Subject: Hand caulking gun for our own-label range

Hello,

We sell tools to painters, glaziers and kitchen fitters, and we want a hand caulking gun for standard 310 ml rigid cartridges. The guns we buy in now keep oozing after the squeeze, so fitters have to reach for a second control with a sticky hand. We want the flow to stop when the hand lets go, with nothing else to press.

The cartridge is 49 mm outside, 46 mm in the bore and 215.5 mm long, with a 15 mm threaded neck. Its piston is hollow at the back, 43.5 mm across. The gun must take a full one and leave no more than 5 ml in it. Changing it should need no tools and no more than 50 N to draw the gun back. The cartridge must not fall out when someone works overhead.

Cold sealant is stiff. A squeeze of 150 N, 100 mm from the trigger's pivot, should put at least 1.3 kN on the piston. A full squeeze should deliver at least 5 ml, or long joints take too many squeezes. The nozzle is cut at a slant, so it must turn to any angle to the hand and stay there while the bead is laid.

These guns live in damp vans and get wiped with white spirit. The empty gun should weigh no more than 600 g, because it is held at arm's length. Without a cartridge, and closed up as short as it goes, it should fit a 400 mm tool bag.

We expect to sell 100,000 a year and can pay about 6 euros each, packed, at your factory gate. How you make it and who supplies you is up to you.

Regards,
Purchasing, hand tools

---

**What the cartridge and the hand ask for**

1. **Loads and travel.** The 46 mm bore has an area of 1,662 mm², so each millimetre of piston travel gives 1.66 ml. The 1.3 kN target is 0.78 MPa in the sealant. I size the load path for 1.5 kN in mid-stroke and 1.65 kN at the stroke's ends, where the lever is shortest. Emptying 310 ml takes about 187 mm of travel, and the disc must then draw back out of the tube.

2. **Lever.** The drive pin sits 8.3 mm from the trigger's pivot and the trigger swings 45°. The pin lifts 2 × 8.3 × sin 22.5° = 6.35 mm. In mid-stroke it pushes with 150 × 100 / 8.3 = 1.8 kN, and friction and springs leave about 1.5 kN. A 10 mm crank would leave just over 1.2 kN, which is too little. A 6 mm crank would deliver under 5 ml a squeeze.

**Gripping a smooth rod**

3. **Friction drive, not a ratchet.** A toothed rod advances in whole pitches, so a short squeeze may give nothing, and it must be turned before it can be drawn back. Plates that tip and bite a smooth rod work at any position and let go when square.

4. **Two thin plates.** The pin lifts the plates 16.2 mm off the rod's axis. A 2.5 mm plate with a 7.1 mm hole tips 2.2° on the 7 mm rod, which puts its biting edges 2.77 mm apart. It then locks at a friction of 2.77 / (2 × 16.2) = 0.085. An oily rod gives about 0.10. A single 5 mm plate needs 0.16 and would slip. So two hardened C45 plates share the thrust.

5. **Rod.** The off-centre push bends the rod between its two guides, whose centres are 77 mm apart. At the worst point a 7 mm rod sees about 600 MPa, against a yield of about 1,000 MPa for 42CrMo4 at 36 HRC. A 6 mm rod would reach about 940 MPa.

6. **Return.** A spring round the rod slides the plates back and squares them on a raised seat. It pushes with 15.5 N at rest (0.5 N/mm × 31 mm). A separate torsion spring opens the trigger.

**Letting the pressure go**

7. **A floating brake, not a lock.** A locking plate would hold the pressure until the user pressed a lever, which the brief rules out. Instead a V-shaped acetal shoe is sprung against the rod with 67 N. It floats 1 mm in its pocket. On release the sealant pushes rod and shoe back by that 1 mm, then the shoe holds the rod while the plates return.

8. **Brake force.** The drag is 0.22 × 67 × (√2 + 1) = 36 N dry, from the V and the guides together. That beats the return spring's 19 N and stays below the 50 N allowed for drawing back. A steel spring keeps the force nearly constant as the shoe wears: 0.2 mm of wear costs about 3 N.

**A cradle that turns and keeps its angle**

9. **Open trough in one moulding.** A pressed steel trough 1 mm thick would weigh about 160 g and need a front wall and a swivel joined on. In PA6-GF30 the trough is about 300 mm² × 230 mm × 1.36 g/cm³ = 94 g, and wall, trough and swivel hub come out of one mould. The 6 euros decide this, and the lower mass helps at arm's length.

10. **Holding the cartridge.** Two hoops of 49 mm centre the tube. Their ends reach past its widest line and close to 48.5 mm, so it snaps in. The front slot is 22 mm wide and passes the neck.

11. **Swivel.** The hub's 58 mm collar runs behind a 4 mm lip in the housing, with no stop. A greased O-ring, squeezed from 2 to 1.75 mm, drags in the housing and keeps the angle.

**A housing that must carry 2 kN at the pivot**

12. **Two shells parted on the centre plane.** Every rib, boss and half bearing then lies along the mould's pull, and the mechanism is laid into an open half. The trigger loads its pivot with 1.95 + 0.15 = 2.1 kN, half to each shell. The stress in the pivot's bosses, in nylon weakened by damp, is still to be worked out.

13. **Lining up.** One socket in the far shell is round. The other three are slots that point at it, so the halves may shrink differently without binding.

14. **Plain guides.** The rod runs in moulded bores 7.3 mm wide and 10 mm long. Two metal bushes would work against the price.

**Making 100,000 a year**

- Shells, cradle, trigger: injection moulded PA6-GF30, which stands white spirit but loses strength in damp. Walls are even and drafted; cradle and trigger need one side core each.
- Grip covers: TPE moulded over each shell, 1.5 mm thick and ending at a step.
- Knob: PA6-GF30 moulded over the rod's knurled tail, ribbed from behind.
- Brake shoe: moulded acetal.
- Rod: bright bar with its shank left as drawn, ends turned, threaded and knurled, then zinc plated.
- Drive plates: blanked, drilled, hardened, and honed so the hole's edges stay sharp.
- Push disc: 3 mm S355 sheet, blanked, dished, pierced and zinc plated.
- Springs: coiled, two compression and one torsion.
- Bought: 6 × 28 and 5 × 16 mm dowel pins, O-ring 55 × 2, washer, M5 lock nut, and five thread-forming screws (two 3.5 × 25, three 2.9 × 16).

**Putting it together from one side**

1. Mould the covers on the shells and the knob on the rod. Roll the greased O-ring into the hub's groove.
2. Thread both plates, the return spring, the washer and the cradle on the rod. Fit the disc and nut.
3. Lay this group in the far shell: hook the plates on their seat, draw the cradle back against the spring and press the hub behind the lip.
4. Drop the drive pin into the trigger, slide its fork over the plates' tongues and push in the pivot pin.
5. Fit the trigger spring, which stays wound up in the open shell, then the brake shoe and its spring.
6. Close the near shell, which loads the brake, and drive the five screws.

**Against the brief**

| Target | Verdict |
|---|---|
| Takes a full cartridge | Met: 5.3 mm to spare in front of the withdrawn disc |
| At most 5 ml left | Met: about 2 ml. The piston stops about 0.5 mm from the end wall, which leaves under 1 ml there and about 1 ml in the neck |
| Change without tools, draw-back up to 50 N | Draw-back met by calculation: the knob is pulled by hand, with 36 N dry. Open for release: a way into the closed cradle without tools |
| Cartridge stays in overhead | To be tested: hoops close 0.25 mm over each side |
| 1.3 kN from 150 N | Not yet shown once about a third of the tube is used: the estimated 1.5 kN hangs on friction in the pivot, pin and guides, which has to be summed and measured. **Missed on a full one**: the tube swells and uses up the stroke at an estimated 1.15 kN |
| 5 ml a squeeze | About 7.6 ml with soft sealant. **Missed with stiff sealant until over half the tube is used**: 5 ml needs 3 mm of the 5.6 mm that the rod moves, and at 1.3 kN a full tube's swelling would take about 6.3 mm |
| Flow stops on release | To be tested. The float gives back 1.66 ml; a swollen full tube pushes the rod further, an estimated 2.5 mm in all at 600 N |
| Nozzle turns and stays | Turns without limit; the holding torque is to be tested |
| Damp and white spirit | To be tested, after choosing a TPE that white spirit doesn't swell and a rustproof finish for the plates, springs and screws, which are only blackened, and for the dowel pins, which are bare |
| 600 g | About 500 g as modelled. Open for release: closing the trough adds about 160 mm² to the section in point 9, or 50 g, which leaves about 50 g for the tube's way in and the trigger's detent |
| 400 mm closed | Met: 345 mm with the rod home |
| 6 euros | Not costed: parts, assembly and packing must be priced before release. The one-piece cradle, plain guides and bought pins serve it; closing the cradle and the trigger's detent will add to it |

Both misses come from the tube's swelling: the cradle must close round the tube, tightly enough to bear its wall. The fit and a way in that needs no tools have to be worked out, and they will cost mass and money.

Weak spots, all of them open:

- Nothing limits the hand's force. By the sum in point 5 the rod yields from a squeeze of about 250 N against a blocked nozzle, and the tube may burst. The trigger needs a detent that slips at a squeeze between 150 and 250 N, as in a click torque wrench, and catches again as it opens; its room, and the pressure a tube bears, have to be worked out.
- At full thrust the plates mark the rod's zinc, and the guides have no bushes. The rod needs a harder finish; its fatigue at the marks and the guides' wear need working out.
- With an oily rod the brake drops to about 16 N, less than the return spring's 19 N, so the returning plates may drag the rod back. The brake spring must press with about 85 N, for 20 N oily and 45 N dry, or the return spring must be softer.
- The open trigger stands about 100 mm from the grip's back, a wide reach for small hands. The blade must come closer, which costs swing, or the buyer must say which hands to fit.
- The shells keep some sharp inside corners, and the screw wells are narrow for a robot's driver. The corners need radii and the wells more width.

I have yet to put the closed cradle and the trigger's detent into the model that follows. I won't release it for tooling without both, or with the stress in the pivot's bosses or a weak spot above unsettled.

design.py (build123d, millimetres) builds the pieces and their assembly, and ends with product, the parts list, where each made piece names the folder of its shop programs. Its other words: bodies: what moves as one, the first standing still; joins: how the copies of a body hold; joints: a tree, each at 0 in the pose drawn; after: joints that move first; holds_by: the pair that keeps a setting, or hand, or load; flexible: thin and springy; stops: copies that meet at the end of a range; followers: pushed along until they touch; springs: their two ends; order: each copy with the way it comes from, and how far; show: about six seconds of the product at work; stands: false if it is held, hung or bolted down; prop: only held or worked on; yearly: how many are made in a year; spec: the ratings, loads, sizes and flows of such a product; turn: leaves its place by turning; aside: pushed off its place meanwhile.

FILE: design.py
"""Hand caulking gun for 310 ml cartridges. The rod lies on Z, nozzle up, and the grip points along +X."""
from functools import cache
from math import acos, asin, atan2, cos, degrees, hypot, radians, sin, sqrt, tan

from build123d import *


DRAFT, TURNED_DRAFT = 0.6, 3  # on flat faces, and on the ends of round ones
WALL, COVER, ROOT_FILLET = 2.6, 1.5, 0.7

# Standard 310 ml cartridge
CARTRIDGE_D, CARTRIDGE_BORE, CARTRIDGE_L, CARTRIDGE_END = 49, 46, 215.5, 2
PISTON_SKIRT = 16
NECK_D, NECK_L, NOZZLE_D, NOZZLE_TIP, NOZZLE_L = 14.7, 10, 13, 4.2, 59

# Drive chamber
TAIL_Z, COLLAR_Z, NOSE_Z, TAIL_R, COLLAR_R = 144, 212, 227.5, 15, 32
SLEEVE_Z, SLEEVE_REAR_STEP, SLEEVE_FRONT_STEP = 151.5, 2.3, 1.2
SLEEVE_EDGE = [(-35, 175.5), (14, 196.5), (17.5, 202.5), (35, 202.5)]
SLEEVE_CORE = [(153.5, WALL), (157, 0.6), (174, 0.8), (180, WALL)]  # height, and depth under the cone
LIP, LIP_R, LIP_BEVEL, TAIL_WALL, RIB, RIB_END = 4, 26.2, 1.8, 4, 2.4, 9
GUIDE_D, GUIDE_L, GUSSET, GUSSET_X = 7.3, 10, 3, (-1.5, 4.3)
HOME_X, HOME_H, HOME_LEAD = 3, 1.2, 3  # the drive plates tip about the edge of their raised seat, so far beyond the rod's axis

# Grip: a straight front, a flowing back, and a wide root that narrows to the waist
GRIP_FRONT, GRIP_RAKE, GRIP_END, GRIP_EDGE = 213, 24, 160.5, 1.6
GRIP_BACK = [(2, 153), (20, 148.5), (38, 144), (48, 141.3), (54, 140), (58.5, 142.5), (63.5, 150), (75, 154.5), (86, 151.3),
             (97, 144), (109, 137.7), (121, 133.5), (136, 130.5), (151, 129), (165, 129.5)]
WAIST_X = (54, 71)
ROOT_HALF, WAIST_HALF = 16, 12.5  # half widths
COVER_EDGE = [(57.5, 184.3), (54, 183.5), (50.7, 179.5), (49.3, 173), (50.8, 164), (53.8, 157), (55.6, 149), (54.7, 136)]
COVER_START, COVER_RIM = 61, 2.8
KEY_W, KEY_X, KEY_PITCH, KEY_L = 1, 100, 20, (18, 18.5, 14)

# Screws: x, z, size, length, height of the head's seat and depth of the pilot hole from the parting
COLLAR_SCREWS = [(x, COLLAR_Z, 3.5, 25, 13, 15) for x in (-25, 25)]
BODY_SCREWS = [(-10, 148.3, 2.9, 16, 8.5, 9.5), (47.5, 149.5, 2.9, 16, 8.5, 12.5), (152, 138, 2.9, 16, 8.5, 8.5)]
SCREWS, BOSS_WALL = COLLAR_SCREWS + BODY_SCREWS, 1.7
SPIGOT_D, SPIGOT_L, SPIGOT_PLAY = 6.8, 2, 0.25  # the collar's bosses plug into each other
SPRING_POST, STOP_POST = (31, 160), (123.5, 144)
PEGS, PEG_D, PEG_L, PEG_PLAY, PEG_POST_D = {SPRING_POST: 13, STOP_POST: 8}, 3.2, 4, 0.25, 4.2
# The halves never shrink quite alike: one socket is round, and the other three are slots that point at it, longer by a share of their distance
REGISTER, SOCKET_SLIP = COLLAR_SCREWS[1][:2], 0.008

# Trigger, from its pivot. Top and back edge: angle, and distance from the pivot
PIVOT_X, PIVOT_Z, PIVOT_D, PIVOT_L, PIVOT_BOSS_R, PIVOT_RIB_L = 24.5, 181, 6, 28, 7.6, 40
CRANK, DRIVE_D, DRIVE_L, DRIVE_FLOOR, SWING, PIN_PLAY = 8.3, 5, 16, 7.8, 45, 0.1
HEAD_R, HEAD_HALF, NOSE_R, EYE_R, FORK_HALF, FORK_X = 8.5, 9, 5.2, 6, 6.2, -5
JAW, JAW_R, JAW_CORE, NAPE, NAPE_R, SLOT_STEP, SLOT_END, STOP_AT = 10.3, 7, -2.5, 12, 15, 80, 141.5, 104
TOP_ANGLE, TOP_OFF, BACK_ANGLE, BACK_OFF, HEEL = 48, -1.4, 36, 11.9, 114
NECK_HALF, BLADE_HALF, WEB_HALF, PAD_HALF, SIDE_PLAY, SLOT_PLAY = 7, 4, 2.1, 10, 0.3, 0.5  # half widths
FLANK = [(9, HEAD_HALF), (15, NECK_HALF, 8), (21, NECK_HALF, 30), (37, BLADE_HALF, 30), (140, BLADE_HALF)]  # square to the grip's front
BLADE_TOP = [(106, 71.5), (99, 67), (75.5, 56.5), (50.5, 46), (35.5, 38.3)]
THROAT, THROAT_R, THROAT_TOP = 44.7, 2.5, (27.5, 36)
BLADE_RIM, BLADE_RIB, BLADE_RIB_X, BLADE_RIB_PITCH, BLADE_RIBS = 2.4, 1.4, 57, 9, 5
PAD_CROWN = [(-1, 0.12, 0.62), (-0.6, 0.05, 0.88), (0, 0, 1), (0.6, 0.05, 0.88), (1, 0.12, 0.62)]  # shares of its half width, and from back to face
PAD = [((18, 37.3), (19.5, 40.8)), ((23, 35.3), (24.3, 38.8)), ((29.5, 34.3), (29.5, 38)), ((37.5, 37.5), (36, 41.4)),  # back, face
       ((47.5, 42.8), (45.5, 47.5)), ((56.5, 47), (55, 50.3)), ((67.5, 51.7), (65.5, 56.3)), ((78.5, 56.3), (77, 60)),
       ((90.5, 61.5), (88.5, 66.5)), ((99.5, 65.8), (98, 69.3)), ((107, 71), (104.3, 73.5)), ((112.5, 79.5), (109, 81.7))]
# The trigger's left-hand torsion spring sits on the far shell's post; one leg lies on that shell's screw boss at the grip's root,
# the other under the middle of the blade, so that it stays wound up while the housing is open
COIL_R, COIL_WIRE, COIL_TURNS, COIL_PITCH, COIL_PRELOAD, COIL_REST, COIL_Y = 4.6, 1.2, 6, 1.3, 65, 5.1, 4
FIXED_LEG, FIXED_ANGLE, LIVE_LEG, LIVE_ANGLE, TOE_R, TOE_ANGLE, TOE_L = 20, -2.2, 25, 44.5, 3, 45, 5

# Cradle: the trough takes the standard cartridge, 49 across
TROUGH_R, TROUGH_BORE_R, FLARE, FLARE_Z = 28, 25.25, 3.2, 253
FLANGE_Z, SEAT_Z, FRONT_Z, FRONT_DRAFT, SLOT_W = 231, 462.5, 474, 2, 22
BEAD_W, BEAD_T, BEAD_Y, BEAD_BEND = 7, 5, 26.8, 60
BEAD_PATH = [(-11, FLANGE_Z - 1), (-11, 272), (-4.5, 300), (-4.5, 404), (-16.5, 449), (-16.5, FRONT_Z + 1)]
POCKET_Y, POCKET_W, POCKET_Z, POCKET_H = 19, 11, 468.2, 5
PIP_R, PIP_H, PIP_Z, FRONT_ROUND = 2, 0.25, 470.5, 1  # the pips are as low as the mould strips
HOOP_Z, HOOP_W, BARB, BARB_LEAD = (265, 425), 5, 0.25, 15  # two hoops centre the cartridge, and their ends snap over it
HUB_Z, HUB_R, HUB_WALL, HUB_BOSS_R, HUB_PLAY, HUB_RIBS = 217.8, 29, 4, 7, 0.2, 4
FLANGE_FILLET, COLLAR_FILLET = 2.5, 1
RING_BORE, RING_CORD, GLAND, GROOVE_Z, GROOVE_W = 55, 2, 1.75, 218.8, 2.5  # a greased O-ring drags in the collar, so that the cradle keeps its angle

# Rod and what it carries
ROD_D, ROD_TAIL_Z, KNOB_R, KNOB_TOP_R, KNOB_H, KNOB_RIM = 7, 3, 19.5, 6.3, 15, 3.2
KNOB_WAIST, KNOB_ROUND = (11, 7.4), 0.8
KNOB_CORE, KNOB_BOSS_R, KNOB_RIB, KNOB_RIBS = [(6.3, 8.5), (10, 5), (17, 1.8)], 5.2, 1.5, 6
SHOULDER_Z, TIP_D, TIP_L, TIP_PITCH, RUN_OUT, ROD_CHAMFER = 318, 5, 10.5, 0.8, 1.5, 0.5
DISC_R, DISC_T, DISC_DEPTH, DISC_FLAT, DISC_BRIM, DISC_BEND, DISC_HOLE = 20, 3, 8, 7.5, 16.5, 6, 5.3
# Twin drive plates: each is thin enough to lock on an oily rod, and they share the thrust
PLATE_T, PLATE_R, PLATE_HOLE, PLATE_SHOULDER, TONGUE_W, TONGUE_X = 2.5, 13, 7.1, 10, 12, 18.8
PLATE_SIDE = [(-PLATE_R, PLATE_R, 8), (PLATE_SHOULDER, PLATE_R, 2.5), (PLATE_SHOULDER, TONGUE_W / 2, 2), (TONGUE_X, TONGUE_W / 2, 2)]
PLATE_OUTLINE = [(x, -y, r) for x, y, r in PLATE_SIDE] + PLATE_SIDE[::-1]
SPRING_D, SPRING_WIRE, SPRING_COILS, SPRING_FREE = 11, 0.9, 13, 62  # returns the plates with 15 to 19 N
WASHER_BORE, WASHER_D, WASHER_T = 7.4, 14, 1.6
# Brake: a V shoe that its spring presses on the rod, and the rod into its guides. It drags with 36 N dry and 16 N oiled
BRAKE_W, BRAKE_L, BRAKE_BACK, BRAKE_LEG, BRAKE_GAP, BRAKE_ROOT, BRAKE_FLOAT = 12.6, 9, 7.5, 3, 7.6, 2, 1
BRAKE_PIN_D, BRAKE_PIN_L, BRAKE_SEAT, RAIL = 5.4, 3, 18.5, 1.6
BRAKE_SPRING_D, BRAKE_WIRE, BRAKE_COILS, BRAKE_FREE = 8, 1.2, 5, 16  # presses with 67 N

SLOPE, TURNED_SLOPE, RAKE = tan(radians(DRAFT)), tan(radians(TURNED_DRAFT)), tan(radians(GRIP_RAKE))
LIFT = CRANK * sin(radians(SWING / 2))
DRIVE_PIN = (-CRANK * cos(radians(SWING / 2)), -LIFT)
COIL_ANGLE = 360 * COIL_TURNS + 180 + FIXED_ANGLE - LIVE_ANGLE
COIL_HALF = COIL_ANGLE / 360 * COIL_PITCH / 2
PLATE_Z = PIVOT_Z - LIFT + DRIVE_D / 2
SEAT_TOP = PLATE_Z - PLATE_R * SLOPE
BRAKE_Z = SEAT_TOP - HOME_H - RIB - 2 * BRAKE_LEG * SLOPE - BRAKE_FLOAT - BRAKE_L / 2
SPRING_Z, WASHER_Z = PLATE_Z + 2 * PLATE_T, HUB_Z - WASHER_T
PISTON_Z = SHOULDER_Z + DISC_T + DISC_DEPTH
SHANK_L, FEED = SHOULDER_Z - ROD_TAIL_Z, TAIL_Z - KNOB_H
WITHDRAW = SHOULDER_Z - FLANGE_Z + (COLLAR_R - DISC_FLAT) * SLOPE
PARTING = Plane.XZ.offset(-0.5)
UP = (Align.CENTER, Align.CENTER, Align.MIN)


def slanted(angle, along, off, origin=(0, 0)):
    """The point so far along a line at that angle, and so far to its left."""
    c, s = cos(radians(angle)), sin(radians(angle))
    return origin[0] + along * c - off * s, origin[1] + along * s + off * c


def blend(x, ends, first, last):
    t = min(max((x - ends[0]) / (ends[1] - ends[0]), 0), 1)
    return first + (last - first) * t * t * (3 - 2 * t)


def cone_r(z):
    return TAIL_R + (COLLAR_R - TAIL_R) * (z - TAIL_Z) / (COLLAR_Z - TAIL_Z)


def grip_front(x):
    return GRIP_FRONT - RAKE * x


def outline(*points):
    """A polygon; a third number rounds that corner."""
    with BuildSketch() as shape:
        Polygon(*[p[:2] for p in points], align=None)
        for x, y, r in (p for p in points if len(p) == 3):
            fillet(shape.vertices().sort_by_distance((x, y, 0))[0], r)
    return shape.sketch


def turned(*points):
    """An outline of radius and height, revolved about Z."""
    with BuildPart() as body:
        with BuildSketch(Plane.YZ):
            add(outline(*points))
        revolve(axis=Axis.Z)
    return body.part


def socket_outline(x, z, width):
    """A circle at the register, and elsewhere a slot that points at it."""
    away = Vector(x, z) - Vector(REGISTER)
    with BuildSketch() as shape, Locations((x, z)):
        SlotOverall(width + round(SOCKET_SLIP * away.length, 1), width, rotation=degrees(atan2(away.Y, away.X)))
    return shape.sketch


@cache
def grip(root_inset, inset, front_inset):
    """The near half of the grip, or a skin so far inside it."""
    back = Edge.make_spline([Vector(p) for p in GRIP_BACK]).positions([i / 400 for i in range(401)])
    with BuildPart() as body:
        for x, _, _ in back[::10]:
            t = blend(x, (36, 52), root_inset, inset)
            low = max(p.Y + sqrt(t * t - (p.X - x) ** 2) for p in back if abs(p.X - x) <= t)
            high, y = grip_front(x) - front_inset, t - blend(x, WAIST_X, ROOT_HALF, WAIST_HALF)
            edge = high + (y + GRIP_EDGE) * SLOPE
            rise, full = (edge - GRIP_EDGE - low) * blend(x, WAIST_X, 0.2, 0.68), blend(x, WAIST_X, 0.9, 0.66)
            with BuildSketch(Plane.YZ.offset(x)):
                with BuildLine():
                    Polyline((1, low), (1, high + SLOPE), (y + GRIP_EDGE, edge))
                    Bezier((y + GRIP_EDGE, edge), (y, edge), (y, edge - GRIP_EDGE))
                    Line((y, edge - GRIP_EDGE), (y, low + rise))
                    Bezier((y, low + rise), (y, low + rise * (1 - full)), (y * full, low - y * full * 2 * SLOPE), (1, low))
                make_face()
        loft()
        split(bisect_by=Plane((GRIP_END - inset, 0, 0), z_dir=(-1, 2 * SLOPE, 0)))
        if not inset:
            fillet(body.faces().sort_by(Axis.X)[-1].edges().sort_by(Axis.Y)[:-1], 1.2)
    return body.part


def sleeve():
    """The raised band on the chamber's cone."""
    with BuildPart() as body:
        with BuildSketch(PARTING):
            Polygon((35, TAIL_Z), *SLEEVE_EDGE[::-1], (-35, TAIL_Z), align=None)
        extrude(amount=35, taper=DRAFT)
        add(turned((0, SLEEVE_Z - TAIL_R * TURNED_SLOPE), (cone_r(SLEEVE_Z) + SLEEVE_REAR_STEP, SLEEVE_Z),
                   (COLLAR_R + SLEEVE_FRONT_STEP, COLLAR_Z), (0, COLLAR_Z)), mode=Mode.INTERSECT)
    return body.part


def cover_zone():
    """Where the soft cover lies, between the front rim and round the three key ribs."""
    rim = [(x, grip_front(x) - COVER_RIM) for x in (COVER_START, GRIP_END + 5)]
    with BuildPart() as zone:
        with BuildSketch(Plane.XZ.offset(-2)):
            with BuildLine():
                Spline(rim[0], *COVER_EDGE)
                Polyline(COVER_EDGE[-1], (COVER_EDGE[-1][0], 120), (rim[1][0], 120), rim[1], rim[0])
            make_face()
        extrude(amount=ROOT_HALF + 4, dir=(-2 * SLOPE, -1, 3 * SLOPE))
        with BuildSketch(Plane.XZ.offset(WAIST_HALF + 1)):
            for i, length in enumerate(KEY_L):
                with Locations((x := KEY_X + i * KEY_PITCH, grip_front(x) - COVER_RIM)):
                    SlotOverall(2 * length, KEY_W, rotation=90)
        extrude(amount=-WAIST_HALF, taper=-DRAFT, mode=Mode.SUBTRACT)
    return zone.part


def head_wells(near):
    """Counterbores for the screw heads, in the near half only."""
    with BuildPart() as wells:
        for x, z, d, _, seat, _ in SCREWS:
            with BuildSketch(Plane.XZ.offset(seat)), Locations((x, z)):
                Circle(d + 0.15)
            extrude(amount=15, taper=-DRAFT)
    return wells.solids() if near else []


def housing_outside(near, covered=False):
    """The outer form of a half of the housing, with or without its cover."""
    with BuildPart() as body:
        add(grip(0, 0, 0))
        if not covered:
            add(cover_zone() - grip(COVER, COVER, -1), mode=Mode.SUBTRACT)
        add(turned((0, TAIL_Z), (KNOB_TOP_R, TAIL_Z), (TAIL_R, TAIL_Z + (TAIL_R - KNOB_TOP_R) * TURNED_SLOPE), (COLLAR_R, COLLAR_Z),
                   (COLLAR_R, NOSE_Z - (COLLAR_R - LIP_R + 1) * TURNED_SLOPE), (LIP_R - 1, NOSE_Z), (0, NOSE_Z)))
        add(sleeve())
        split(bisect_by=Plane.XZ)
    return body.part - head_wells(near)


def housing_room(near):
    """The hollow of a half of the housing and its openings, round the ribs and bosses."""
    inner, lip_z, tail, pivot = COLLAR_R - WALL, NOSE_Z - LIP, TAIL_Z + TAIL_WALL, (PIVOT_X, PIVOT_Z)
    pocket_z, closed = BRAKE_Z - BRAKE_L / 2 - 2 * BRAKE_LEG * SLOPE, BACK_ANGLE - SWING
    with BuildPart() as room:
        add(grip(WALL, WALL + COVER, WALL + 0.3))
        split(bisect_by=Plane.YZ.offset(RIB_END + 1))
        add(turned((0, TAIL_Z - 2), (GUIDE_D / 2, TAIL_Z - 2), (GUIDE_D / 2, tail), (cone_r(tail) - WALL, tail + 10 * TURNED_SLOPE),
                   *[(cone_r(z) - depth, z) for z, depth in SLEEVE_CORE], (inner, COLLAR_Z),
                   (inner, lip_z - (inner - LIP_R) * TURNED_SLOPE, ROOT_FILLET), (LIP_R, lip_z, COLLAR_FILLET),
                   (LIP_R, NOSE_Z - LIP_BEVEL), (LIP_R + LIP_BEVEL + 2, NOSE_Z + 2), (0, NOSE_Z + 2)))
        # Trigger slot: the open trigger stops on its front end
        for end, half in ((SLOT_STEP, NECK_HALF), (SLOT_END, BLADE_HALF)):
            with BuildSketch(Plane.XZ):
                Polygon(*[slanted(TOP_ANGLE, along, TOP_OFF + 0.06, pivot) for along in (NAPE + 12, NAPE + 4)],
                        *[slanted(90 - GRIP_RAKE, along, 0, (end, grip_front(end))) for along in (-4.5, 2)], align=None)
            extrude(amount=half + SLOT_PLAY, taper=DRAFT, both=True)
        # The four ribs of the brake's pocket, the drive plates' seat, the closed trigger's stop, screw bosses and pegs
        with BuildSketch(PARTING):
            with Locations((RIB_END, SEAT_TOP - HOME_H), (RIB_END, pocket_z)):
                Rectangle(40, RIB, align=Align.MAX)
            with Locations([(side * (RIB_END - RIB / 2), BRAKE_Z) for side in (-1, 1)]):
                Rectangle(RIB, BRAKE_L + RIB)
            with Locations((RIB_END, SEAT_TOP)):
                Rectangle(RIB_END + HOME_X, RIB, align=Align.MAX)
            with Locations([(x, TAIL_Z + 1) for x in GUSSET_X]):  # gussets lengthen the rod's guide, and back the tail wall where the knob stops
                Rectangle(GUSSET, pocket_z - TAIL_Z - RIB, align=(Align.CENTER, Align.MIN))
            with Locations(slanted(closed, STOP_AT, -BACK_OFF - 0.02, pivot)):
                Rectangle(RIB, 16, rotation=closed, align=(Align.CENTER, Align.MAX))
            for x, z, d, *_ in SCREWS:
                with Locations((x, z)):
                    Circle(d + BOSS_WALL)
            with Locations(SCREWS[-1][:2]):  # ribs tie the last boss to the walls of the grip's end
                Rectangle(RIB, 14)
                Rectangle(8, RIB, rotation=30, align=(Align.MIN, Align.CENTER))
            if near:
                with Locations(*PEGS):
                    Circle(PEG_POST_D / 2)
            else:
                add([socket_outline(x, z, 2 * PEG_D) for x, z in PEGS])
        extrude(amount=30, taper=-DRAFT, mode=Mode.SUBTRACT)
        # A lead-in lifts the plates on to their seat
        with BuildSketch(Plane.YZ.offset(-HOME_X - 1)):
            Polygon((0.6, SEAT_TOP - HOME_H + 0.1), (0.6, PLATE_Z), (-HOME_LEAD, PLATE_Z), align=None)
        extrude(amount=HOME_X + RIB_END + 2)
        # The pivot's boss, which also shuts the drive pin in, and the rib that carries its thrust
        with BuildSketch(Plane.XZ.offset(ROOT_HALF)), Locations(pivot):
            Circle(PIVOT_BOSS_R)
        with BuildSketch(Plane.XZ.offset(ROOT_HALF)), Locations(pivot):
            Rectangle(RIB, PIVOT_RIB_L)
        extrude(amount=HEAD_HALF + SIDE_PLAY - ROOT_HALF, taper=DRAFT, mode=Mode.SUBTRACT)
        # A rail in each half keeps the trigger's spring on the far post, and two in the near half seat the brake's spring
        with BuildSketch(Plane.XZ.offset(COIL_REST + (-COIL_Y if near else COIL_Y))), Locations(SPRING_POST):
            Rectangle(RAIL, 2 * COIL_R + COIL_WIRE)
        if near:
            with BuildSketch(Plane.XZ.offset(BRAKE_SEAT)), Locations((0, BRAKE_Z)), GridLocations(BRAKE_SPRING_D - RAIL, 0, 2, 1):
                Rectangle(RAIL, BRAKE_L + RIB)
        extrude(amount=ROOT_HALF, taper=-DRAFT, mode=Mode.SUBTRACT)
        with Locations((0, 0, TAIL_Z - 1)):  # the rod bears in its guide and runs clear of the ribs
            Cylinder(GUIDE_D / 2, GUIDE_L + 2, rotation=(0, 0, 90), align=UP)
        with Locations((0, 0, TAIL_Z + GUIDE_L)):
            Cylinder(GUIDE_D / 2 + 0.4, PLATE_Z - TAIL_Z, rotation=(0, 0, 90), align=UP)
        with BuildSketch(Plane.XZ), Locations(pivot):
            Circle((PIVOT_D + PIN_PLAY) / 2)
        extrude(amount=PIVOT_L / 2 + 0.3)
        holes = [(x, z, d + 0.6, seat + 0.5) if near else (x, z, 0.82 * d, pilot) for x, z, d, _, seat, pilot in SCREWS]
        for x, z, d, depth in holes:
            with BuildSketch(Plane.XZ.offset(-0.8)), Locations((x, z)):
                Circle(d / 2)
            extrude(amount=depth + 0.8, taper=DRAFT)
        # Sockets for the near half's pegs and spigots
        if not near:
            sockets = [(x, z, PEG_D + PEG_PLAY, depth) for (x, z), depth in PEGS.items()]
            sockets += [(x, z, SPIGOT_D + SPIGOT_PLAY, SPIGOT_L + 0.3) for x, z, *_ in COLLAR_SCREWS]
            for x, z, width, depth in sockets:
                with BuildSketch(Plane.XZ.offset(-0.8)):
                    add(socket_outline(x, z, width))
                extrude(amount=depth + 0.8, taper=DRAFT)
    return room.part

def pegs():
    """Two pegs in the grip and two spigots round the collar's screws line the halves up."""
    with BuildPart() as body:
        with BuildSketch(Plane.XZ), Locations(*PEGS):
            Circle(PEG_D / 2)
        extrude(amount=-PEG_L, taper=DRAFT)
        for x, z, d, *_ in COLLAR_SCREWS:
            with BuildSketch(Plane.XZ), Locations((x, z)):
                Circle(SPIGOT_D / 2)
                Circle(d / 2 + 0.35, mode=Mode.SUBTRACT)
        extrude(amount=-SPIGOT_L)
        chamfer([tip.outer_wire().edge() for tip in body.faces().filter_by(Axis.Y) if tip.center().Y > 1], 0.4)
    return body.solids()


def shell(near):
    with BuildPart() as body:
        add(housing_outside(near))
        add(housing_room(near), mode=Mode.SUBTRACT)
        if near:
            add(pegs())
    return body.part


def make_near_shell():
    return shell(True)


def make_far_shell():
    return mirror(shell(False), Plane.XZ)


def cover(near):
    with BuildPart() as body:
        add(grip(0, 0, 0))
        add(cover_zone(), mode=Mode.INTERSECT)
        add(grip(COVER, COVER, -1), mode=Mode.SUBTRACT)
        split(bisect_by=Plane.XZ)
    return body.part - head_wells(near)


def make_near_cover():
    return cover(True)


def make_far_cover():
    return mirror(cover(False), Plane.XZ)

def fork_slot():
    """The gap in the trigger's head in which the drive plates' tongues lie. Its floor backs the drive pin from end to end."""
    edge = (DRIVE_PIN[0] - (DRIVE_D + PIN_PLAY) / 2, DRIVE_PIN[1])
    with BuildPart() as slot:
        with BuildSketch(Plane.XY.offset(-JAW)), Locations((FORK_X, 0)):
            Rectangle(20, 2 * FORK_HALF, align=(Align.MAX, Align.CENTER))
        extrude(amount=130, taper=-DRAFT)
        with BuildSketch(Plane.XZ):
            Polygon((0, edge[1]), edge, slanted(SWING + 3, -15, 0, edge), (0, -20), align=None)
        extrude(amount=HEAD_HALF, both=True, mode=Mode.SUBTRACT)
    return slot.part


def drive_bore():
    """The drive pin's seat. It ends blind in the far cheek, so that the pin stays in while the trigger is fitted."""
    with BuildPart() as bore:
        with BuildSketch(Plane.XZ.offset(-DRIVE_FLOOR)), Locations(DRIVE_PIN):
            Circle(DRIVE_D / 2 + 0.01)
        extrude(amount=DRIVE_FLOOR + HEAD_HALF + 1, taper=-DRAFT)
    return bore.part


def make_trigger():
    nose, chin = DRIVE_PIN[0] - NOSE_R, (BACK_OFF - JAW * cos(radians(BACK_ANGLE))) / sin(radians(BACK_ANGLE))
    with BuildPart() as trigger:
        # Blade and head in one outline, whose stretched top edge sweeps into the head
        with BuildSketch(Plane.XZ):
            add(outline((nose, -JAW, JAW_R), (chin, -JAW, JAW_R), slanted(BACK_ANGLE, HEEL, -BACK_OFF), *BLADE_TOP, THROAT_TOP,
                        (*slanted(TOP_ANGLE, THROAT, TOP_OFF), THROAT_R), (*slanted(TOP_ANGLE, NAPE, TOP_OFF), NAPE_R), (-4, HEAD_R, HEAD_R), (nose, 2, NOSE_R)))
        extrude(amount=HEAD_HALF, taper=DRAFT)
        # The flank narrows from the head to the blade
        with BuildSketch(Plane((0, 0, 0), x_dir=(RAKE, 0, 1), z_dir=(1, 0, -RAKE))):
            add(outline(*FLANK, (FLANK[-1][0], HEAD_HALF + 1), (FLANK[0][0], HEAD_HALF + 1)))
        extrude(amount=HEEL, both=True, mode=Mode.SUBTRACT)
        # Pockets between the ribs of the blade
        with BuildSketch(Plane.XZ.offset(HEAD_HALF)) as pockets:
            add(outline((JAW_CORE, 0), (JAW_CORE, BLADE_RIM - JAW, 1), (chin - 1, BLADE_RIM - JAW), slanted(BACK_ANGLE, HEEL - 1, BLADE_RIM - BACK_OFF), (102.5, 68.5),
                        *[(x, z + 0.3) for x, z in BLADE_TOP[1:]], (THROAT_TOP[0] + 5, THROAT_TOP[1] + 0.8),
                        (*slanted(TOP_ANGLE, THROAT + 1, TOP_OFF - BLADE_RIM), THROAT_R + 1), (*slanted(TOP_ANGLE, NAPE - 3, TOP_OFF - BLADE_RIM), NAPE_R), (0, HEAD_R / 2)))
            Circle(EYE_R, mode=Mode.SUBTRACT)
            fillet(pockets.vertices().sort_by_distance((JAW_CORE, -EYE_R, 0))[0], 0.7)
            with Locations([(BLADE_RIB_X + i * BLADE_RIB_PITCH, 50) for i in range(BLADE_RIBS)]):
                Rectangle(BLADE_RIB, 60, mode=Mode.SUBTRACT)
        extrude(amount=WEB_HALF - HEAD_HALF, taper=DRAFT, mode=Mode.SUBTRACT)
        mirror(about=Plane.XZ)
        # Crowned finger pad with three waves and a stop at each end
        for side, low, high in PAD_CROWN:
            back, face = ([Vector(b) + (Vector(f) - Vector(b)) * share for b, f in PAD] for share in (low, high))
            with BuildSketch(Plane.XZ.offset(side * PAD_HALF)):
                with BuildLine():
                    Spline(back)
                    Spline(face)
                    for i, way in ((0, -1), (-1, 1)):
                        SagittaArc(face[i], back[i], way * 0.8)
                make_face()
        loft()
        add(fork_slot(), mode=Mode.SUBTRACT)
        add(drive_bore(), mode=Mode.SUBTRACT)
        with BuildSketch(Plane.XZ):
            Circle((PIVOT_D + PIN_PLAY) / 2)
        extrude(amount=HEAD_HALF, taper=-DRAFT, both=True, mode=Mode.SUBTRACT)
    return trigger.part


def make_trigger_spring():
    knee = slanted(LIVE_ANGLE, LIVE_LEG + TOE_R * tan(radians(TOE_ANGLE / 2)), COIL_R)
    with BuildPart() as spring:
        with BuildLine() as wire:
            coil = add(Rot(0, 0, FIXED_ANGLE - 90) * Edge.make_helix(COIL_PITCH, 2 * COIL_HALF, COIL_R, center=(0, 0, -COIL_HALF), lefthand=True)).edge()
            Line(coil @ 0, (*slanted(FIXED_ANGLE, FIXED_LEG, -COIL_R), -COIL_HALF))
            FilletPolyline(coil @ 1, (*knee, COIL_HALF), (*slanted(LIVE_ANGLE - TOE_ANGLE, TOE_L, 0, knee), COIL_HALF), radius=TOE_R)
        path = wire.wire()
        with BuildSketch(Plane(path @ 0, z_dir=path % 0)):
            Circle(COIL_WIRE / 2)
        sweep(path=path, transition=Transition.TRANSFORMED)
    return spring.part


def u_outline(r, shift=0):
    """A half round whose legs open toward -X."""
    with BuildSketch() as u:
        with BuildLine():
            arc = CenterArc((shift, 0), r, DRAFT - 90, 180 - 2 * DRAFT)
            Polyline(arc @ 1, (-35, r + 35 * SLOPE), (-35, -r - 35 * SLOPE), arc @ 0)
        make_face()
    return u.sketch


def trough(r, low):
    """A U section that flares at its rear end."""
    with BuildPart() as body:
        for share in (0, 0.5, 1):
            add(u_outline(r, FLARE * share ** 2).moved(Location((0, 0, FLARE_Z + (low - FLARE_Z) * share))).faces())
        loft()
        extrude(u_outline(r).moved(Location((0, 0, FLARE_Z))), FRONT_Z + 1 - FLARE_Z, dir=(0, 0, 1))
    return body.part


def behind_beads():
    """All that lies on the trough's side of the beads' centre line."""
    with BuildPart() as body:
        with BuildSketch(Plane.XZ):
            with BuildLine():
                FilletPolyline(*BEAD_PATH, radius=BEAD_BEND)
                Polyline(BEAD_PATH[-1], (80, BEAD_PATH[-1][1]), (80, BEAD_PATH[0][1]), BEAD_PATH[0])
            make_face()
        extrude(amount=80, both=True)
    return body.part


def hoops():
    """Two low ribs round the trough. They reach past the cartridge's widest line, and end in a lead-in."""
    r = CARTRIDGE_D / 2
    barb = (-sqrt(r * r - (r - BARB) ** 2), r - BARB)
    mouth = slanted(180 - BARB_LEAD, 30, 0, barb)
    with BuildPart() as body:
        for z in HOOP_Z:
            add(turned((r, z - HOOP_W / 2), (TROUGH_R, z - HOOP_W / 2 - 0.4), (TROUGH_R, z + HOOP_W / 2 + 0.4), (r, z + HOOP_W / 2)))
        with BuildSketch():
            Polygon(barb, mouth, (mouth[0], -mouth[1]), (barb[0], -barb[1]), align=None)
        extrude(amount=FRONT_Z, mode=Mode.SUBTRACT)
    return body.solids()


def cradle_room():
    """Room for the cartridge, the nozzle's slot, and the coring under the slot."""
    with BuildPart() as room:
        with BuildSketch(Plane.XZ):
            Polygon((-40, FLANGE_Z - (COLLAR_R + 40) * SLOPE), (COLLAR_R, FLANGE_Z), (COLLAR_R, SEAT_Z - (COLLAR_R - CARTRIDGE_D / 2) * SLOPE),
                    (-40, SEAT_Z + (CARTRIDGE_D / 2 + 40) * SLOPE), align=None)
        extrude(amount=40, both=True)
        add(trough(TROUGH_BORE_R, FLANGE_Z - 1), mode=Mode.INTERSECT)
        fillet(room.faces().sort_by(Axis.Z)[-1].edges().sort_by(Axis.X)[1:], ROOT_FILLET)
        extrude(u_outline(SLOT_W / 2).moved(Location((0, 0, SEAT_Z - 1))), FRONT_Z + 2 - SEAT_Z, dir=(0, 0, 1))
        with BuildSketch(Plane.YZ), Locations((0, POCKET_Z)):
            Rectangle(SLOT_W - 1, POCKET_H)
        extrude(amount=TROUGH_BORE_R - 2, taper=DRAFT)
        add(hoops(), mode=Mode.SUBTRACT)
        # A low pip on each side of the slot
        with Locations([(BEAD_PATH[-1][0], side * (SLOT_W / 2 + PIP_R - PIP_H), PIP_Z) for side in (-1, 1)]):
            Sphere(PIP_R, mode=Mode.SUBTRACT)
    return room.part


def hub_room():
    """The ribbed hollow of the hub and the rod's bore."""
    with BuildPart() as room:
        with BuildSketch(Plane.XY.offset(HUB_Z)):
            Circle(LIP_R - HUB_PLAY - HUB_WALL)
            Circle(HUB_BOSS_R, mode=Mode.SUBTRACT)
            with PolarLocations(0, HUB_RIBS, 90 / HUB_RIBS, 180):
                Rectangle(2 * LIP_R, RIB, mode=Mode.SUBTRACT)
        extrude(amount=NOSE_Z - HUB_Z - 0.5, taper=1)
        add(turned((0, HUB_Z), (GUIDE_D / 2 + 0.3, HUB_Z), (GUIDE_D / 2, FLANGE_Z - GUIDE_L), (GUIDE_D / 2, FLANGE_Z), (0, FLANGE_Z)))
    return room.part


def cradle_outside():
    neck, lip_z, crest, gland = LIP_R - HUB_PLAY, NOSE_Z - LIP - 0.02, BEAD_PATH[-1][0], COLLAR_R - WALL - GLAND
    roof = [Plane((crest, 0, FRONT_Z), z_dir=(side * tan(radians(FRONT_DRAFT)), 0, -1)) for side in (-1, 1)]
    with BuildPart() as cradle:
        add(trough(TROUGH_R, FLANGE_Z - 0.5))
        split(bisect_by=roof[0])
        fillet(cradle.faces().sort_by(Axis.Z)[-1].edges().sort_by(Axis.X)[1:], FRONT_ROUND)
        add(behind_beads(), mode=Mode.INTERSECT)
        # Front wall
        with BuildSketch(Plane.XY.offset(SEAT_Z - 1)):
            with Locations((crest, 0)):
                Rectangle(BEAD_W, 2 * BEAD_Y)
        extrude(amount=FRONT_Z + 2 - SEAT_Z)
        # Beads along both edges
        for y in (-BEAD_Y, BEAD_Y):
            with BuildLine(Plane.XZ.offset(y)) as path:
                FilletPolyline(*BEAD_PATH, radius=BEAD_BEND)
            with BuildSketch(Plane.XY.offset(BEAD_PATH[0][1])), Locations((BEAD_PATH[0][0], -y)):
                RectangleRounded(BEAD_W, BEAD_T, 1.8)
            sweep(path=path.line)
        for side in roof:
            split(bisect_by=side)
        # Flange. The hub behind it is: its neck lies under the trough's wall, and its grooved collar runs behind the housing's lip
        add(turned((0, HUB_Z), (HUB_R, HUB_Z), (HUB_R, GROOVE_Z - 0.1), (gland, GROOVE_Z, 0.3), (gland, GROOVE_Z + GROOVE_W, 0.3), (HUB_R, GROOVE_Z + GROOVE_W + 0.1),
                   (HUB_R, lip_z - (HUB_R - LIP_R) * TURNED_SLOPE, 0.5), (neck, lip_z + HUB_PLAY * TURNED_SLOPE, COLLAR_FILLET),
                   (neck, NOSE_Z + HUB_PLAY, FLANGE_FILLET), (COLLAR_R, NOSE_Z + HUB_PLAY + (COLLAR_R - neck) * TURNED_SLOPE), (COLLAR_R, FLANGE_Z, 1), (0, FLANGE_Z)))
        # A pocket cores each prong of the front wall
        with BuildSketch(Plane.YZ.offset(TROUGH_R)), Locations((-POCKET_Y, POCKET_Z), (POCKET_Y, POCKET_Z)):
            Rectangle(POCKET_W, POCKET_H)
        extrude(amount=crest + 0.5 - TROUGH_R, taper=DRAFT, mode=Mode.SUBTRACT)
    return cradle.part


def make_cradle():
    with BuildPart() as cradle:
        add(cradle_outside())
        add(cradle_room(), mode=Mode.SUBTRACT)
        add(hub_room(), mode=Mode.SUBTRACT)
    return cradle.part


def make_rod():
    with BuildPart() as rod:
        Cylinder(ROD_D / 2, SHANK_L, align=UP)
        with Locations((0, 0, SHANK_L)):
            Cylinder(TIP_D / 2, TIP_L, align=UP)  # M5
        ends = rod.edges().filter_by(GeomType.CIRCLE).sort_by(Axis.Z)
        chamfer([ends[0], ends[-1]], ROD_CHAMFER)
    return rod.part


def knob_room():
    """The ribbed coring in the knob's back."""
    with BuildPart() as room:
        with BuildSketch(Plane.YZ):
            with BuildLine():
                arc = ThreePointArc(KNOB_CORE)
                Polyline(arc @ 1, ((arc @ 1).X + 0.1, 0), (KNOB_BOSS_R - 0.2, 0), (KNOB_BOSS_R, (arc @ 0).Y), arc @ 0)
            make_face()
        revolve(axis=Axis.Z)
        with BuildSketch(), PolarLocations(KNOB_BOSS_R - 1, KNOB_RIBS):
            Rectangle(KNOB_R, KNOB_RIB, align=(Align.MIN, Align.CENTER))
        extrude(amount=KNOB_H, taper=-DRAFT, mode=Mode.SUBTRACT)
    return room.part


def make_knob():
    with BuildPart() as knob:
        with BuildSketch(Plane.YZ) as side:
            with BuildLine():
                flare = ThreePointArc((KNOB_TOP_R, KNOB_H), KNOB_WAIST, (KNOB_R - KNOB_RIM * TURNED_SLOPE, KNOB_RIM))
                Polyline(flare @ 1, (KNOB_R, 0), (0, 0), (0, KNOB_H), flare @ 0)
            make_face()
            fillet([v for v in side.vertices() if v.X > 1], KNOB_ROUND)
        revolve(axis=Axis.Z)
        add(knob_room(), mode=Mode.SUBTRACT)
        with Locations((0, 0, ROD_TAIL_Z)):
            Cylinder(ROD_D / 2, KNOB_H, align=UP, mode=Mode.SUBTRACT)  # moulded over the rod's knurl
    return knob.part


def dish(side, rim, top):
    """All that lies between one face of the push disc (side -1: its back, 1: its front) and the height top."""
    shift, bend = side * DISC_T / 2, DISC_BEND + DISC_T / 2
    lean, low = shift * tan(atan2(DISC_DEPTH, DISC_BRIM - DISC_FLAT) / 2), DISC_T / 2 + shift
    return turned((0, low), (DISC_FLAT - lean, low, bend - shift), (DISC_BRIM - lean, low + DISC_DEPTH, bend + shift), (rim, low + DISC_DEPTH), (rim, top), (0, top))


def make_push_disc():
    with BuildPart() as disc:
        add(dish(-1, DISC_R, 20))
        add(dish(1, DISC_R + 1, 21), mode=Mode.SUBTRACT)
        Hole(DISC_HOLE / 2)
    return disc.part


def make_drive_plate():
    with BuildPart() as plate:
        with BuildSketch():
            add(outline(*PLATE_OUTLINE))
        extrude(amount=PLATE_T)
        Hole(PLATE_HOLE / 2)
    return plate.part


def brake_block():
    with BuildPart() as block:
        with BuildSketch(Plane.XY.offset(-BRAKE_LEG)):
            RectangleRounded(BRAKE_W, BRAKE_L, 1)
        extrude(amount=BRAKE_LEG + BRAKE_BACK, taper=DRAFT)
        with Locations((0, 0, BRAKE_BACK)):  # a pin for the spring
            Cone(BRAKE_PIN_D / 2, BRAKE_PIN_D / 2 - 0.4, BRAKE_PIN_L, align=UP)
    return block.part


def make_brake():
    """The shoe straddles the rod, which lies on Y and bears on the two flanks of a right-angled V."""
    apex, half = ROD_D / sqrt(2), BRAKE_GAP / 2
    with BuildPart() as brake:
        add(brake_block())
        with BuildSketch(Plane.XZ):
            add(outline((0, apex, BRAKE_ROOT), (-half, apex - half), (-half - 0.3, -BRAKE_LEG), (half + 0.3, -BRAKE_LEG), (half, apex - half)))
        extrude(amount=BRAKE_L, both=True, mode=Mode.SUBTRACT)
    return brake.part


def make_spring(d, wire, length):
    with BuildPart() as spring:
        Cylinder(d / 2, length, align=UP)
        Hole(d / 2 - wire)
    return spring.part


def make_cartridge():
    """Tube and nozzle, from the shoulder that bears on the cradle."""
    r, bore = CARTRIDGE_D / 2, CARTRIDGE_BORE / 2
    return turned((bore, -CARTRIDGE_L), (r, -CARTRIDGE_L, 0.7), (r, 0, 0.7), (NECK_D / 2, 0), (NECK_D / 2, NECK_L), (NOZZLE_D / 2, NECK_L), (NOZZLE_TIP / 2, NOZZLE_L, 0.8),
                  (NOZZLE_TIP / 2 - 1, NOZZLE_L), (NOZZLE_D / 2 - 1, NECK_L), (NOZZLE_D / 2 - 1, -CARTRIDGE_END), (bore, -CARTRIDGE_END))


def make_piston():
    r = CARTRIDGE_BORE / 2 - 0.02
    return turned((0, 0), (r - 1.2, 0), (r - 1.2, -PISTON_SKIRT), (r, -PISTON_SKIRT), (r, CARTRIDGE_END), (0, CARTRIDGE_END))


def make_screw(d, length):
    head, height = 1.9 * d, 0.83 * d
    with BuildPart() as screw:
        add(turned((0, -length), (0.1 * d, -length), (d / 2, 0.8 * d - length), (d / 2, 0), (head / 2, 0), (head / 2, height, 0.45 * d), (0, height)))
        with BuildSketch(Plane.XY.offset(height)), PolarLocations(0, 2, angular_range=180):
            Rectangle(d, 0.25 * d)
        extrude(amount=-height / 2, mode=Mode.SUBTRACT)
    return screw.part


def make_dowel(d, length):
    with BuildPart() as pin:
        Cylinder(d / 2, length, align=UP)
        chamfer(pin.edges().filter_by(GeomType.CIRCLE), d / 10)
    return pin.part


def make_lock_nut():
    with BuildPart() as nut:
        with BuildSketch():
            RegularPolygon(4, 6, major_radius=False)
        extrude(amount=4.7)
        Cylinder(3.75, 6.2, align=UP)
        Hole(TIP_D / 2)
    return nut.part


def make_washer():
    return turned((WASHER_BORE / 2, 0), (WASHER_D / 2, 0), (WASHER_D / 2, WASHER_T), (WASHER_BORE / 2, WASHER_T))


def make_ring():
    return Torus((RING_BORE + RING_CORD) / 2, RING_CORD / 2)

if __name__ == "__main__":
    across = (90, 0, 0)
    assembly = Compound(children=[
        Location() * make_far_shell(),  # Far shell-1
        Location() * make_far_cover(),  # Far cover-1
        Location() * make_near_shell(),  # Near shell-1
        Location() * make_near_cover(),  # Near cover-1
        Location() * make_cradle(),  # Cradle-1
        Location((PIVOT_X, 0, PIVOT_Z)) * make_trigger(),  # Trigger-1
        Location((PIVOT_X, PIVOT_L / 2, PIVOT_Z), across) * make_dowel(PIVOT_D, PIVOT_L),  # Pivot pin-1
        Location((PIVOT_X + DRIVE_PIN[0], DRIVE_FLOOR, PIVOT_Z + DRIVE_PIN[1]), across) * make_dowel(DRIVE_D, DRIVE_L),  # Drive pin-1
        Location((SPRING_POST[0], COIL_Y, SPRING_POST[1]), across) * make_trigger_spring(),  # Trigger spring-1
        *[Location((0, 0, PLATE_Z + i * PLATE_T)) * make_drive_plate() for i in range(2)],  # Drive plate
        Location((0, 0, SPRING_Z)) * make_spring(SPRING_D, SPRING_WIRE, WASHER_Z - SPRING_Z),  # Return spring-1
        Location((0, 0, WASHER_Z)) * make_washer(),  # Spring washer-1
        Location((0, 0, GROOVE_Z + GROOVE_W / 2)) * make_ring(),  # Swivel ring-1
        Location((0, 0, BRAKE_Z), across) * make_brake(),  # Brake-1
        Location((0, -BRAKE_BACK, BRAKE_Z), across) * make_spring(BRAKE_SPRING_D, BRAKE_WIRE, BRAKE_SEAT - BRAKE_BACK),  # Brake spring-1
        Location((0, 0, ROD_TAIL_Z)) * make_rod(),  # Rod-1
        Location() * make_knob(),  # Knob-1
        Location((0, 0, SHOULDER_Z)) * make_push_disc(),  # Push disc-1
        Location((0, 0, SHOULDER_Z + DISC_T)) * make_lock_nut(),  # Lock nut-1
        *[Location((x, -seat, z), across) * make_screw(d, length) for x, z, d, length, seat, _ in COLLAR_SCREWS],  # Collar screw
        *[Location((x, -seat, z), across) * make_screw(d, length) for x, z, d, length, seat, _ in BODY_SCREWS],  # Body screw
        Location((0, 0, SEAT_Z)) * make_cartridge(),  # Cartridge-1
        Location((0, 0, PISTON_Z)) * make_piston(),  # Cartridge piston-1
    ])

BLACK, GREY, RED = "#2a2a2d plastic", "#a9b1b8 plastic", "#a3262f plastic"
CARTRIDGE = {"bought": "sealant cartridge 310 ml", "material": "HDPE", "finish": "#17181b plastic"}
DOWEL = {"material": "bearing steel 100Cr6", "finish": "steel"}
ROD_SET = ["Rod-1", "Knob-1", "Push disc-1", "Lock nut-1"]
STROKE, HAND_N, THRUST_N = 2 * LIFT, 150, 1500
COCK = degrees(acos(ROD_D / hypot(PLATE_HOLE, PLATE_T)) - atan2(PLATE_T, PLATE_HOLE))  # the plates' tilt when their holes bite the rod
BITE = (HOME_X + PIVOT_X + DRIVE_PIN[0]) * tan(radians(COCK))  # the drive pin's lift until then
BITE_SWING, ADVANCE = SWING / 2 - degrees(asin((LIFT - BITE) / CRANK)), STROKE - BITE - BRAKE_FLOAT
LEG_TIPS = [slanted(FIXED_ANGLE, FIXED_LEG, -COIL_R, SPRING_POST), slanted(LIVE_ANGLE, LIVE_LEG, COIL_R, SPRING_POST)]
product = {
    "name": "Caulking gun",
    "yearly": 100000,

    "pieces": {
        "Far shell": {"folder": "far_shell", "material": "PA6-GF30", "finish": BLACK},
        "Near shell": {"folder": "near_shell", "material": "PA6-GF30", "finish": BLACK},
        "Far cover": {"folder": "far_cover", "material": "TPE", "finish": GREY},
        "Near cover": {"folder": "near_cover", "material": "TPE", "finish": GREY},
        "Cradle": {"folder": "cradle", "material": "PA6-GF30", "finish": RED},
        "Trigger": {"folder": "trigger", "material": "PA6-GF30", "finish": BLACK},
        "Knob": {"folder": "knob", "material": "PA6-GF30", "finish": BLACK},
        "Brake": {"folder": "brake", "material": "acetal (POM)", "finish": "white plastic"},
        "Rod": {"folder": "rod", "material": "alloy steel 42CrMo4", "finish": "zinc steel",  # tempered to 36 HRC
                "threads": [{"male": True, "d": TIP_D, "pitch": TIP_PITCH, "from": [0, 0, SHANK_L + RUN_OUT], "to": [0, 0, SHANK_L + TIP_L]}]},
        "Drive plate": {"folder": "drive_plate", "material": "steel C45", "finish": "blackened steel"},
        "Push disc": {"folder": "push_disc", "material": "structural steel S355", "finish": "zinc steel"},
        "Return spring": {"folder": "return_spring", "material": "spring steel", "finish": "blackened steel"},
        "Brake spring": {"folder": "brake_spring", "material": "spring steel", "finish": "blackened steel"},
        "Trigger spring": {"folder": "trigger_spring", "material": "spring steel", "finish": "blackened steel", "flexible": True},
        "Pivot pin": {"bought": f"hardened dowel pin ISO 8734 {PIVOT_D}x{PIVOT_L}", **DOWEL},
        "Drive pin": {"bought": f"hardened dowel pin ISO 8734 {DRIVE_D}x{DRIVE_L}", **DOWEL},
        "Spring washer": {"bought": f"plain washer DIN 125 {WASHER_BORE}x{WASHER_D}x{WASHER_T}", "material": "mild steel S235", "finish": "zinc steel"},
        "Swivel ring": {"bought": f"ORING {RING_BORE}x{RING_CORD}"},
        "Lock nut": {"bought": "ISO7040 M5"},
        "Collar screw": {"bought": "TAPPING 3.5x25", "finish": "blackened steel"},
        "Body screw": {"bought": "TAPPING 2.9x16", "finish": "blackened steel"},
        "Cartridge": {**CARTRIDGE, "grams": 50, "prop": True},
        "Cartridge piston": {**CARTRIDGE, "grams": 6},
    },
    # The washer is only pressed on the hub, and the drive pin is free to roll in its seat
    "bodies": {"housing": [], "cradle": ["Cradle-1", "Spring washer-1", "Swivel ring-1", "Cartridge-1"], "trigger": ["Trigger-1", "Drive pin-1"],
               "plate": ["Drive plate-1"], "twin plate": ["Drive plate-2", "Return spring-1"], "brake": ["Brake-1", "Brake spring-1"], "rod": ROD_SET, "piston": ["Cartridge piston-1"]},
    "joins": [["Far cover-1", "Far shell-1", "overmould"], ["Near cover-1", "Near shell-1", "overmould"], ["Knob-1", "Rod-1", "overmould"],
              ["Cartridge-1", "Cradle-1", "snap"]],
    "joints": [
        {"name": "squeeze", "type": "hinge", "on": "housing", "moves": "trigger", "at": [PIVOT_X, 0, PIVOT_Z], "axis": [0, 1, 0], "range": [0, SWING]},
        # Each plate cocks, bites the rod and carries it forward, then is pushed back over it while the brake holds it;
        *[{"name": name, "type": "turn-slide", "on": "housing", "moves": body, "at": [0, 0, PLATE_Z + share * PLATE_T], "axis": [0, 0, 1], "about": [0, -1, 0],
           "range": {"slide": [0, STROKE], "turn": [0, COCK]}, "after": {"squeeze": BITE_SWING}} for name, body, share in (("drive", "plate", 0.5), ("twin", "twin plate", 1.5))],
        # The rod carries the brake to and fro by friction
        {"name": "relief", "type": "slide", "on": "housing", "moves": "brake", "at": [0, 0, BRAKE_Z], "axis": [0, 0, 1], "range": [0, BRAKE_FLOAT], "holds_by": "load"},
        {"name": "feed", "type": "slide", "on": "housing", "moves": "rod", "at": [0, 0, BRAKE_Z], "axis": [0, 0, 1], "range": [-WITHDRAW, FEED], "holds_by": ["Brake-1", "Rod-1"]},
        # The ring drags in both shells
        {"name": "swivel", "type": "hinge", "on": "housing", "moves": "cradle", "at": [0, 0, NOSE_Z], "axis": [0, 0, 1], "holds_by": ["Swivel ring-1", "Far shell-1"]},
        {"name": "empty", "type": "slide", "on": "cradle", "moves": "piston", "at": [0, 0, PISTON_Z], "axis": [0, 0, 1], "range": [-BRAKE_FLOAT, FEED]},
    ],
    # Where the far shell is named, the near shell takes half of the load
    "stops": [{"joint": "squeeze", "at": 0, "between": ["Trigger-1", "Far shell-1"]}, {"joint": "squeeze", "at": SWING, "between": ["Trigger-1", "Far shell-1"]},
              {"joint": "feed", "at": FEED, "between": ["Knob-1", "Far shell-1"]}, {"joint": "feed", "at": -WITHDRAW, "between": ["Push disc-1", "Cradle-1"]},
              {"joint": "relief", "at": 0, "between": ["Brake-1", "Far shell-1"]}, {"joint": "relief", "at": BRAKE_FLOAT, "between": ["Brake-1", "Far shell-1"]}],
    "followers": [{"joint": "drive.slide", "between": ["Drive plate-1", "Drive pin-1"], "toward": -1},
                  {"joint": "twin.slide", "between": ["Drive plate-2", "Drive plate-1"], "toward": -1},
                  # The disc pushes the piston; only the sealant's pressure brings it back, and it stays when the rod is withdrawn
                  {"joint": "empty", "between": ["Cartridge piston-1", "Push disc-1"], "toward": -1}],
    "springs": [{"copy": "Return spring-1", "from": ["twin plate", [0, 0, SPRING_Z]], "to": ["cradle", [0, 0, WASHER_Z]]},
                {"copy": "Brake spring-1", "from": ["brake", [0, -BRAKE_BACK, BRAKE_Z]], "to": ["housing", [0, -BRAKE_SEAT, BRAKE_Z]]},
                {"copy": "Trigger spring-1", "from": ["housing", [LEG_TIPS[0][0], COIL_Y + COIL_HALF, LEG_TIPS[0][1]]], "to": ["trigger", [LEG_TIPS[1][0], COIL_Y - COIL_HALF, LEG_TIPS[1][1]]]}],
    # The feed goes in like a battery: the plates are hooked on their seat, and the cradle is drawn back against the spring and pressed down behind the lip.
    # Closing the shells loads the brake. Knob and covers are moulded in place, and the cartridge comes closed
    "order": [
        {"group": "cradle", "steps": [{"put": ["Cradle-1"]}, {"put": ["Swivel ring-1"], "from": [0, 0, -1], "travel": 10}]},
        {"group": "feed", "steps": [
            {"put": ["Rod-1"]},
            {"put": ["Knob-1"], "from": [0, 0, -1], "travel": 20},
            *[{"put": [copy], "from": [0, 0, 1], "travel": 170} for copy in ("Drive plate-1", "Drive plate-2", "Return spring-1", "Spring washer-1", "@cradle")],
            *[{"put": [copy], "path": [[0, 0, 15], [-70, 0, 0]]} for copy in ("Push disc-1", "Lock nut-1")]]},
        {"group": "trigger", "steps": [{"put": ["Trigger-1"]}, {"put": ["Drive pin-1"], "from": [0, -1, 0], "travel": 25}]},
        {"group": "lid", "steps": [{"put": ["Near shell-1"]}, {"put": ["Near cover-1"], "from": [0, -1, 0], "travel": 40}]},
        {"group": "cartridge", "steps": [{"put": ["Cartridge-1"]}, {"put": ["Cartridge piston-1"], "from": [0, 0, -1], "travel": 100}]},
        {"put": ["Far shell-1"]},
        {"put": ["Far cover-1"], "from": [0, 1, 0], "travel": 40},
        {"put": ["@feed"], "from": [0, -1, 0], "travel": 60},
        {"put": ["@trigger"], "path": [[9, 0, -3], [0, -40, 0]]},
        *[{"put": [copy], "from": [0, -1, 0], "travel": 35} for copy in ("Pivot pin-1", "Trigger spring-1", "Brake-1", "Brake spring-1")],
        {"put": ["@lid"], "from": [0, -1, 0], "travel": 50},
        {"put": ["Collar screw-1", "Collar screw-2", "Body screw-1", "Body screw-2", "Body screw-3"], "from": [0, -1, 0], "travel": 40},
        {"put": ["@cartridge"], "from": [-1, 0, 0], "travel": 70, "aside": {copy: [0, 0, 1 - WITHDRAW] for copy in ROD_SET}},
    ],
    "show": [*[step for n in (1, 2, 3) for step in (
        {"move": {"squeeze": BITE_SWING, "drive.turn": COCK, "twin.turn": COCK}, "seconds": 0.2},
        {"move": {"squeeze": SWING, "feed": n * ADVANCE + BRAKE_FLOAT, "relief": BRAKE_FLOAT}, "seconds": 0.5},
        {"move": {"squeeze": 0, "drive.turn": 0, "twin.turn": 0, "feed": n * ADVANCE, "relief": 0}, "seconds": 0.5})],
        {"move": {"swivel": 90}, "seconds": 1}, {"move": {"swivel": 0}, "seconds": 0.7}, {"move": {"feed": -WITHDRAW}, "seconds": 1}],
    "spec": {"grams": 500,
             # The travel is the drive pin's; after the bite and the relief the rod keeps ADVANCE of it
             "work": [{"drive": "squeeze", "by": "hand", "out": "drive.slide", "travel": STROKE, "newtons": THRUST_N}],
             "loads": [{"joint": "squeeze", "newtons": HAND_N},
                       # The thrust acts on the rod's axis, half of it on each side of the slot
                       *[{"on": "Cradle-1", "newtons": THRUST_N / 2, "way": [0, 0, 1], "at": [0, side * (SLOT_W + CARTRIDGE_D) / 4, SEAT_Z]} for side in (-1, 1)]]},
    "stands": False,
}
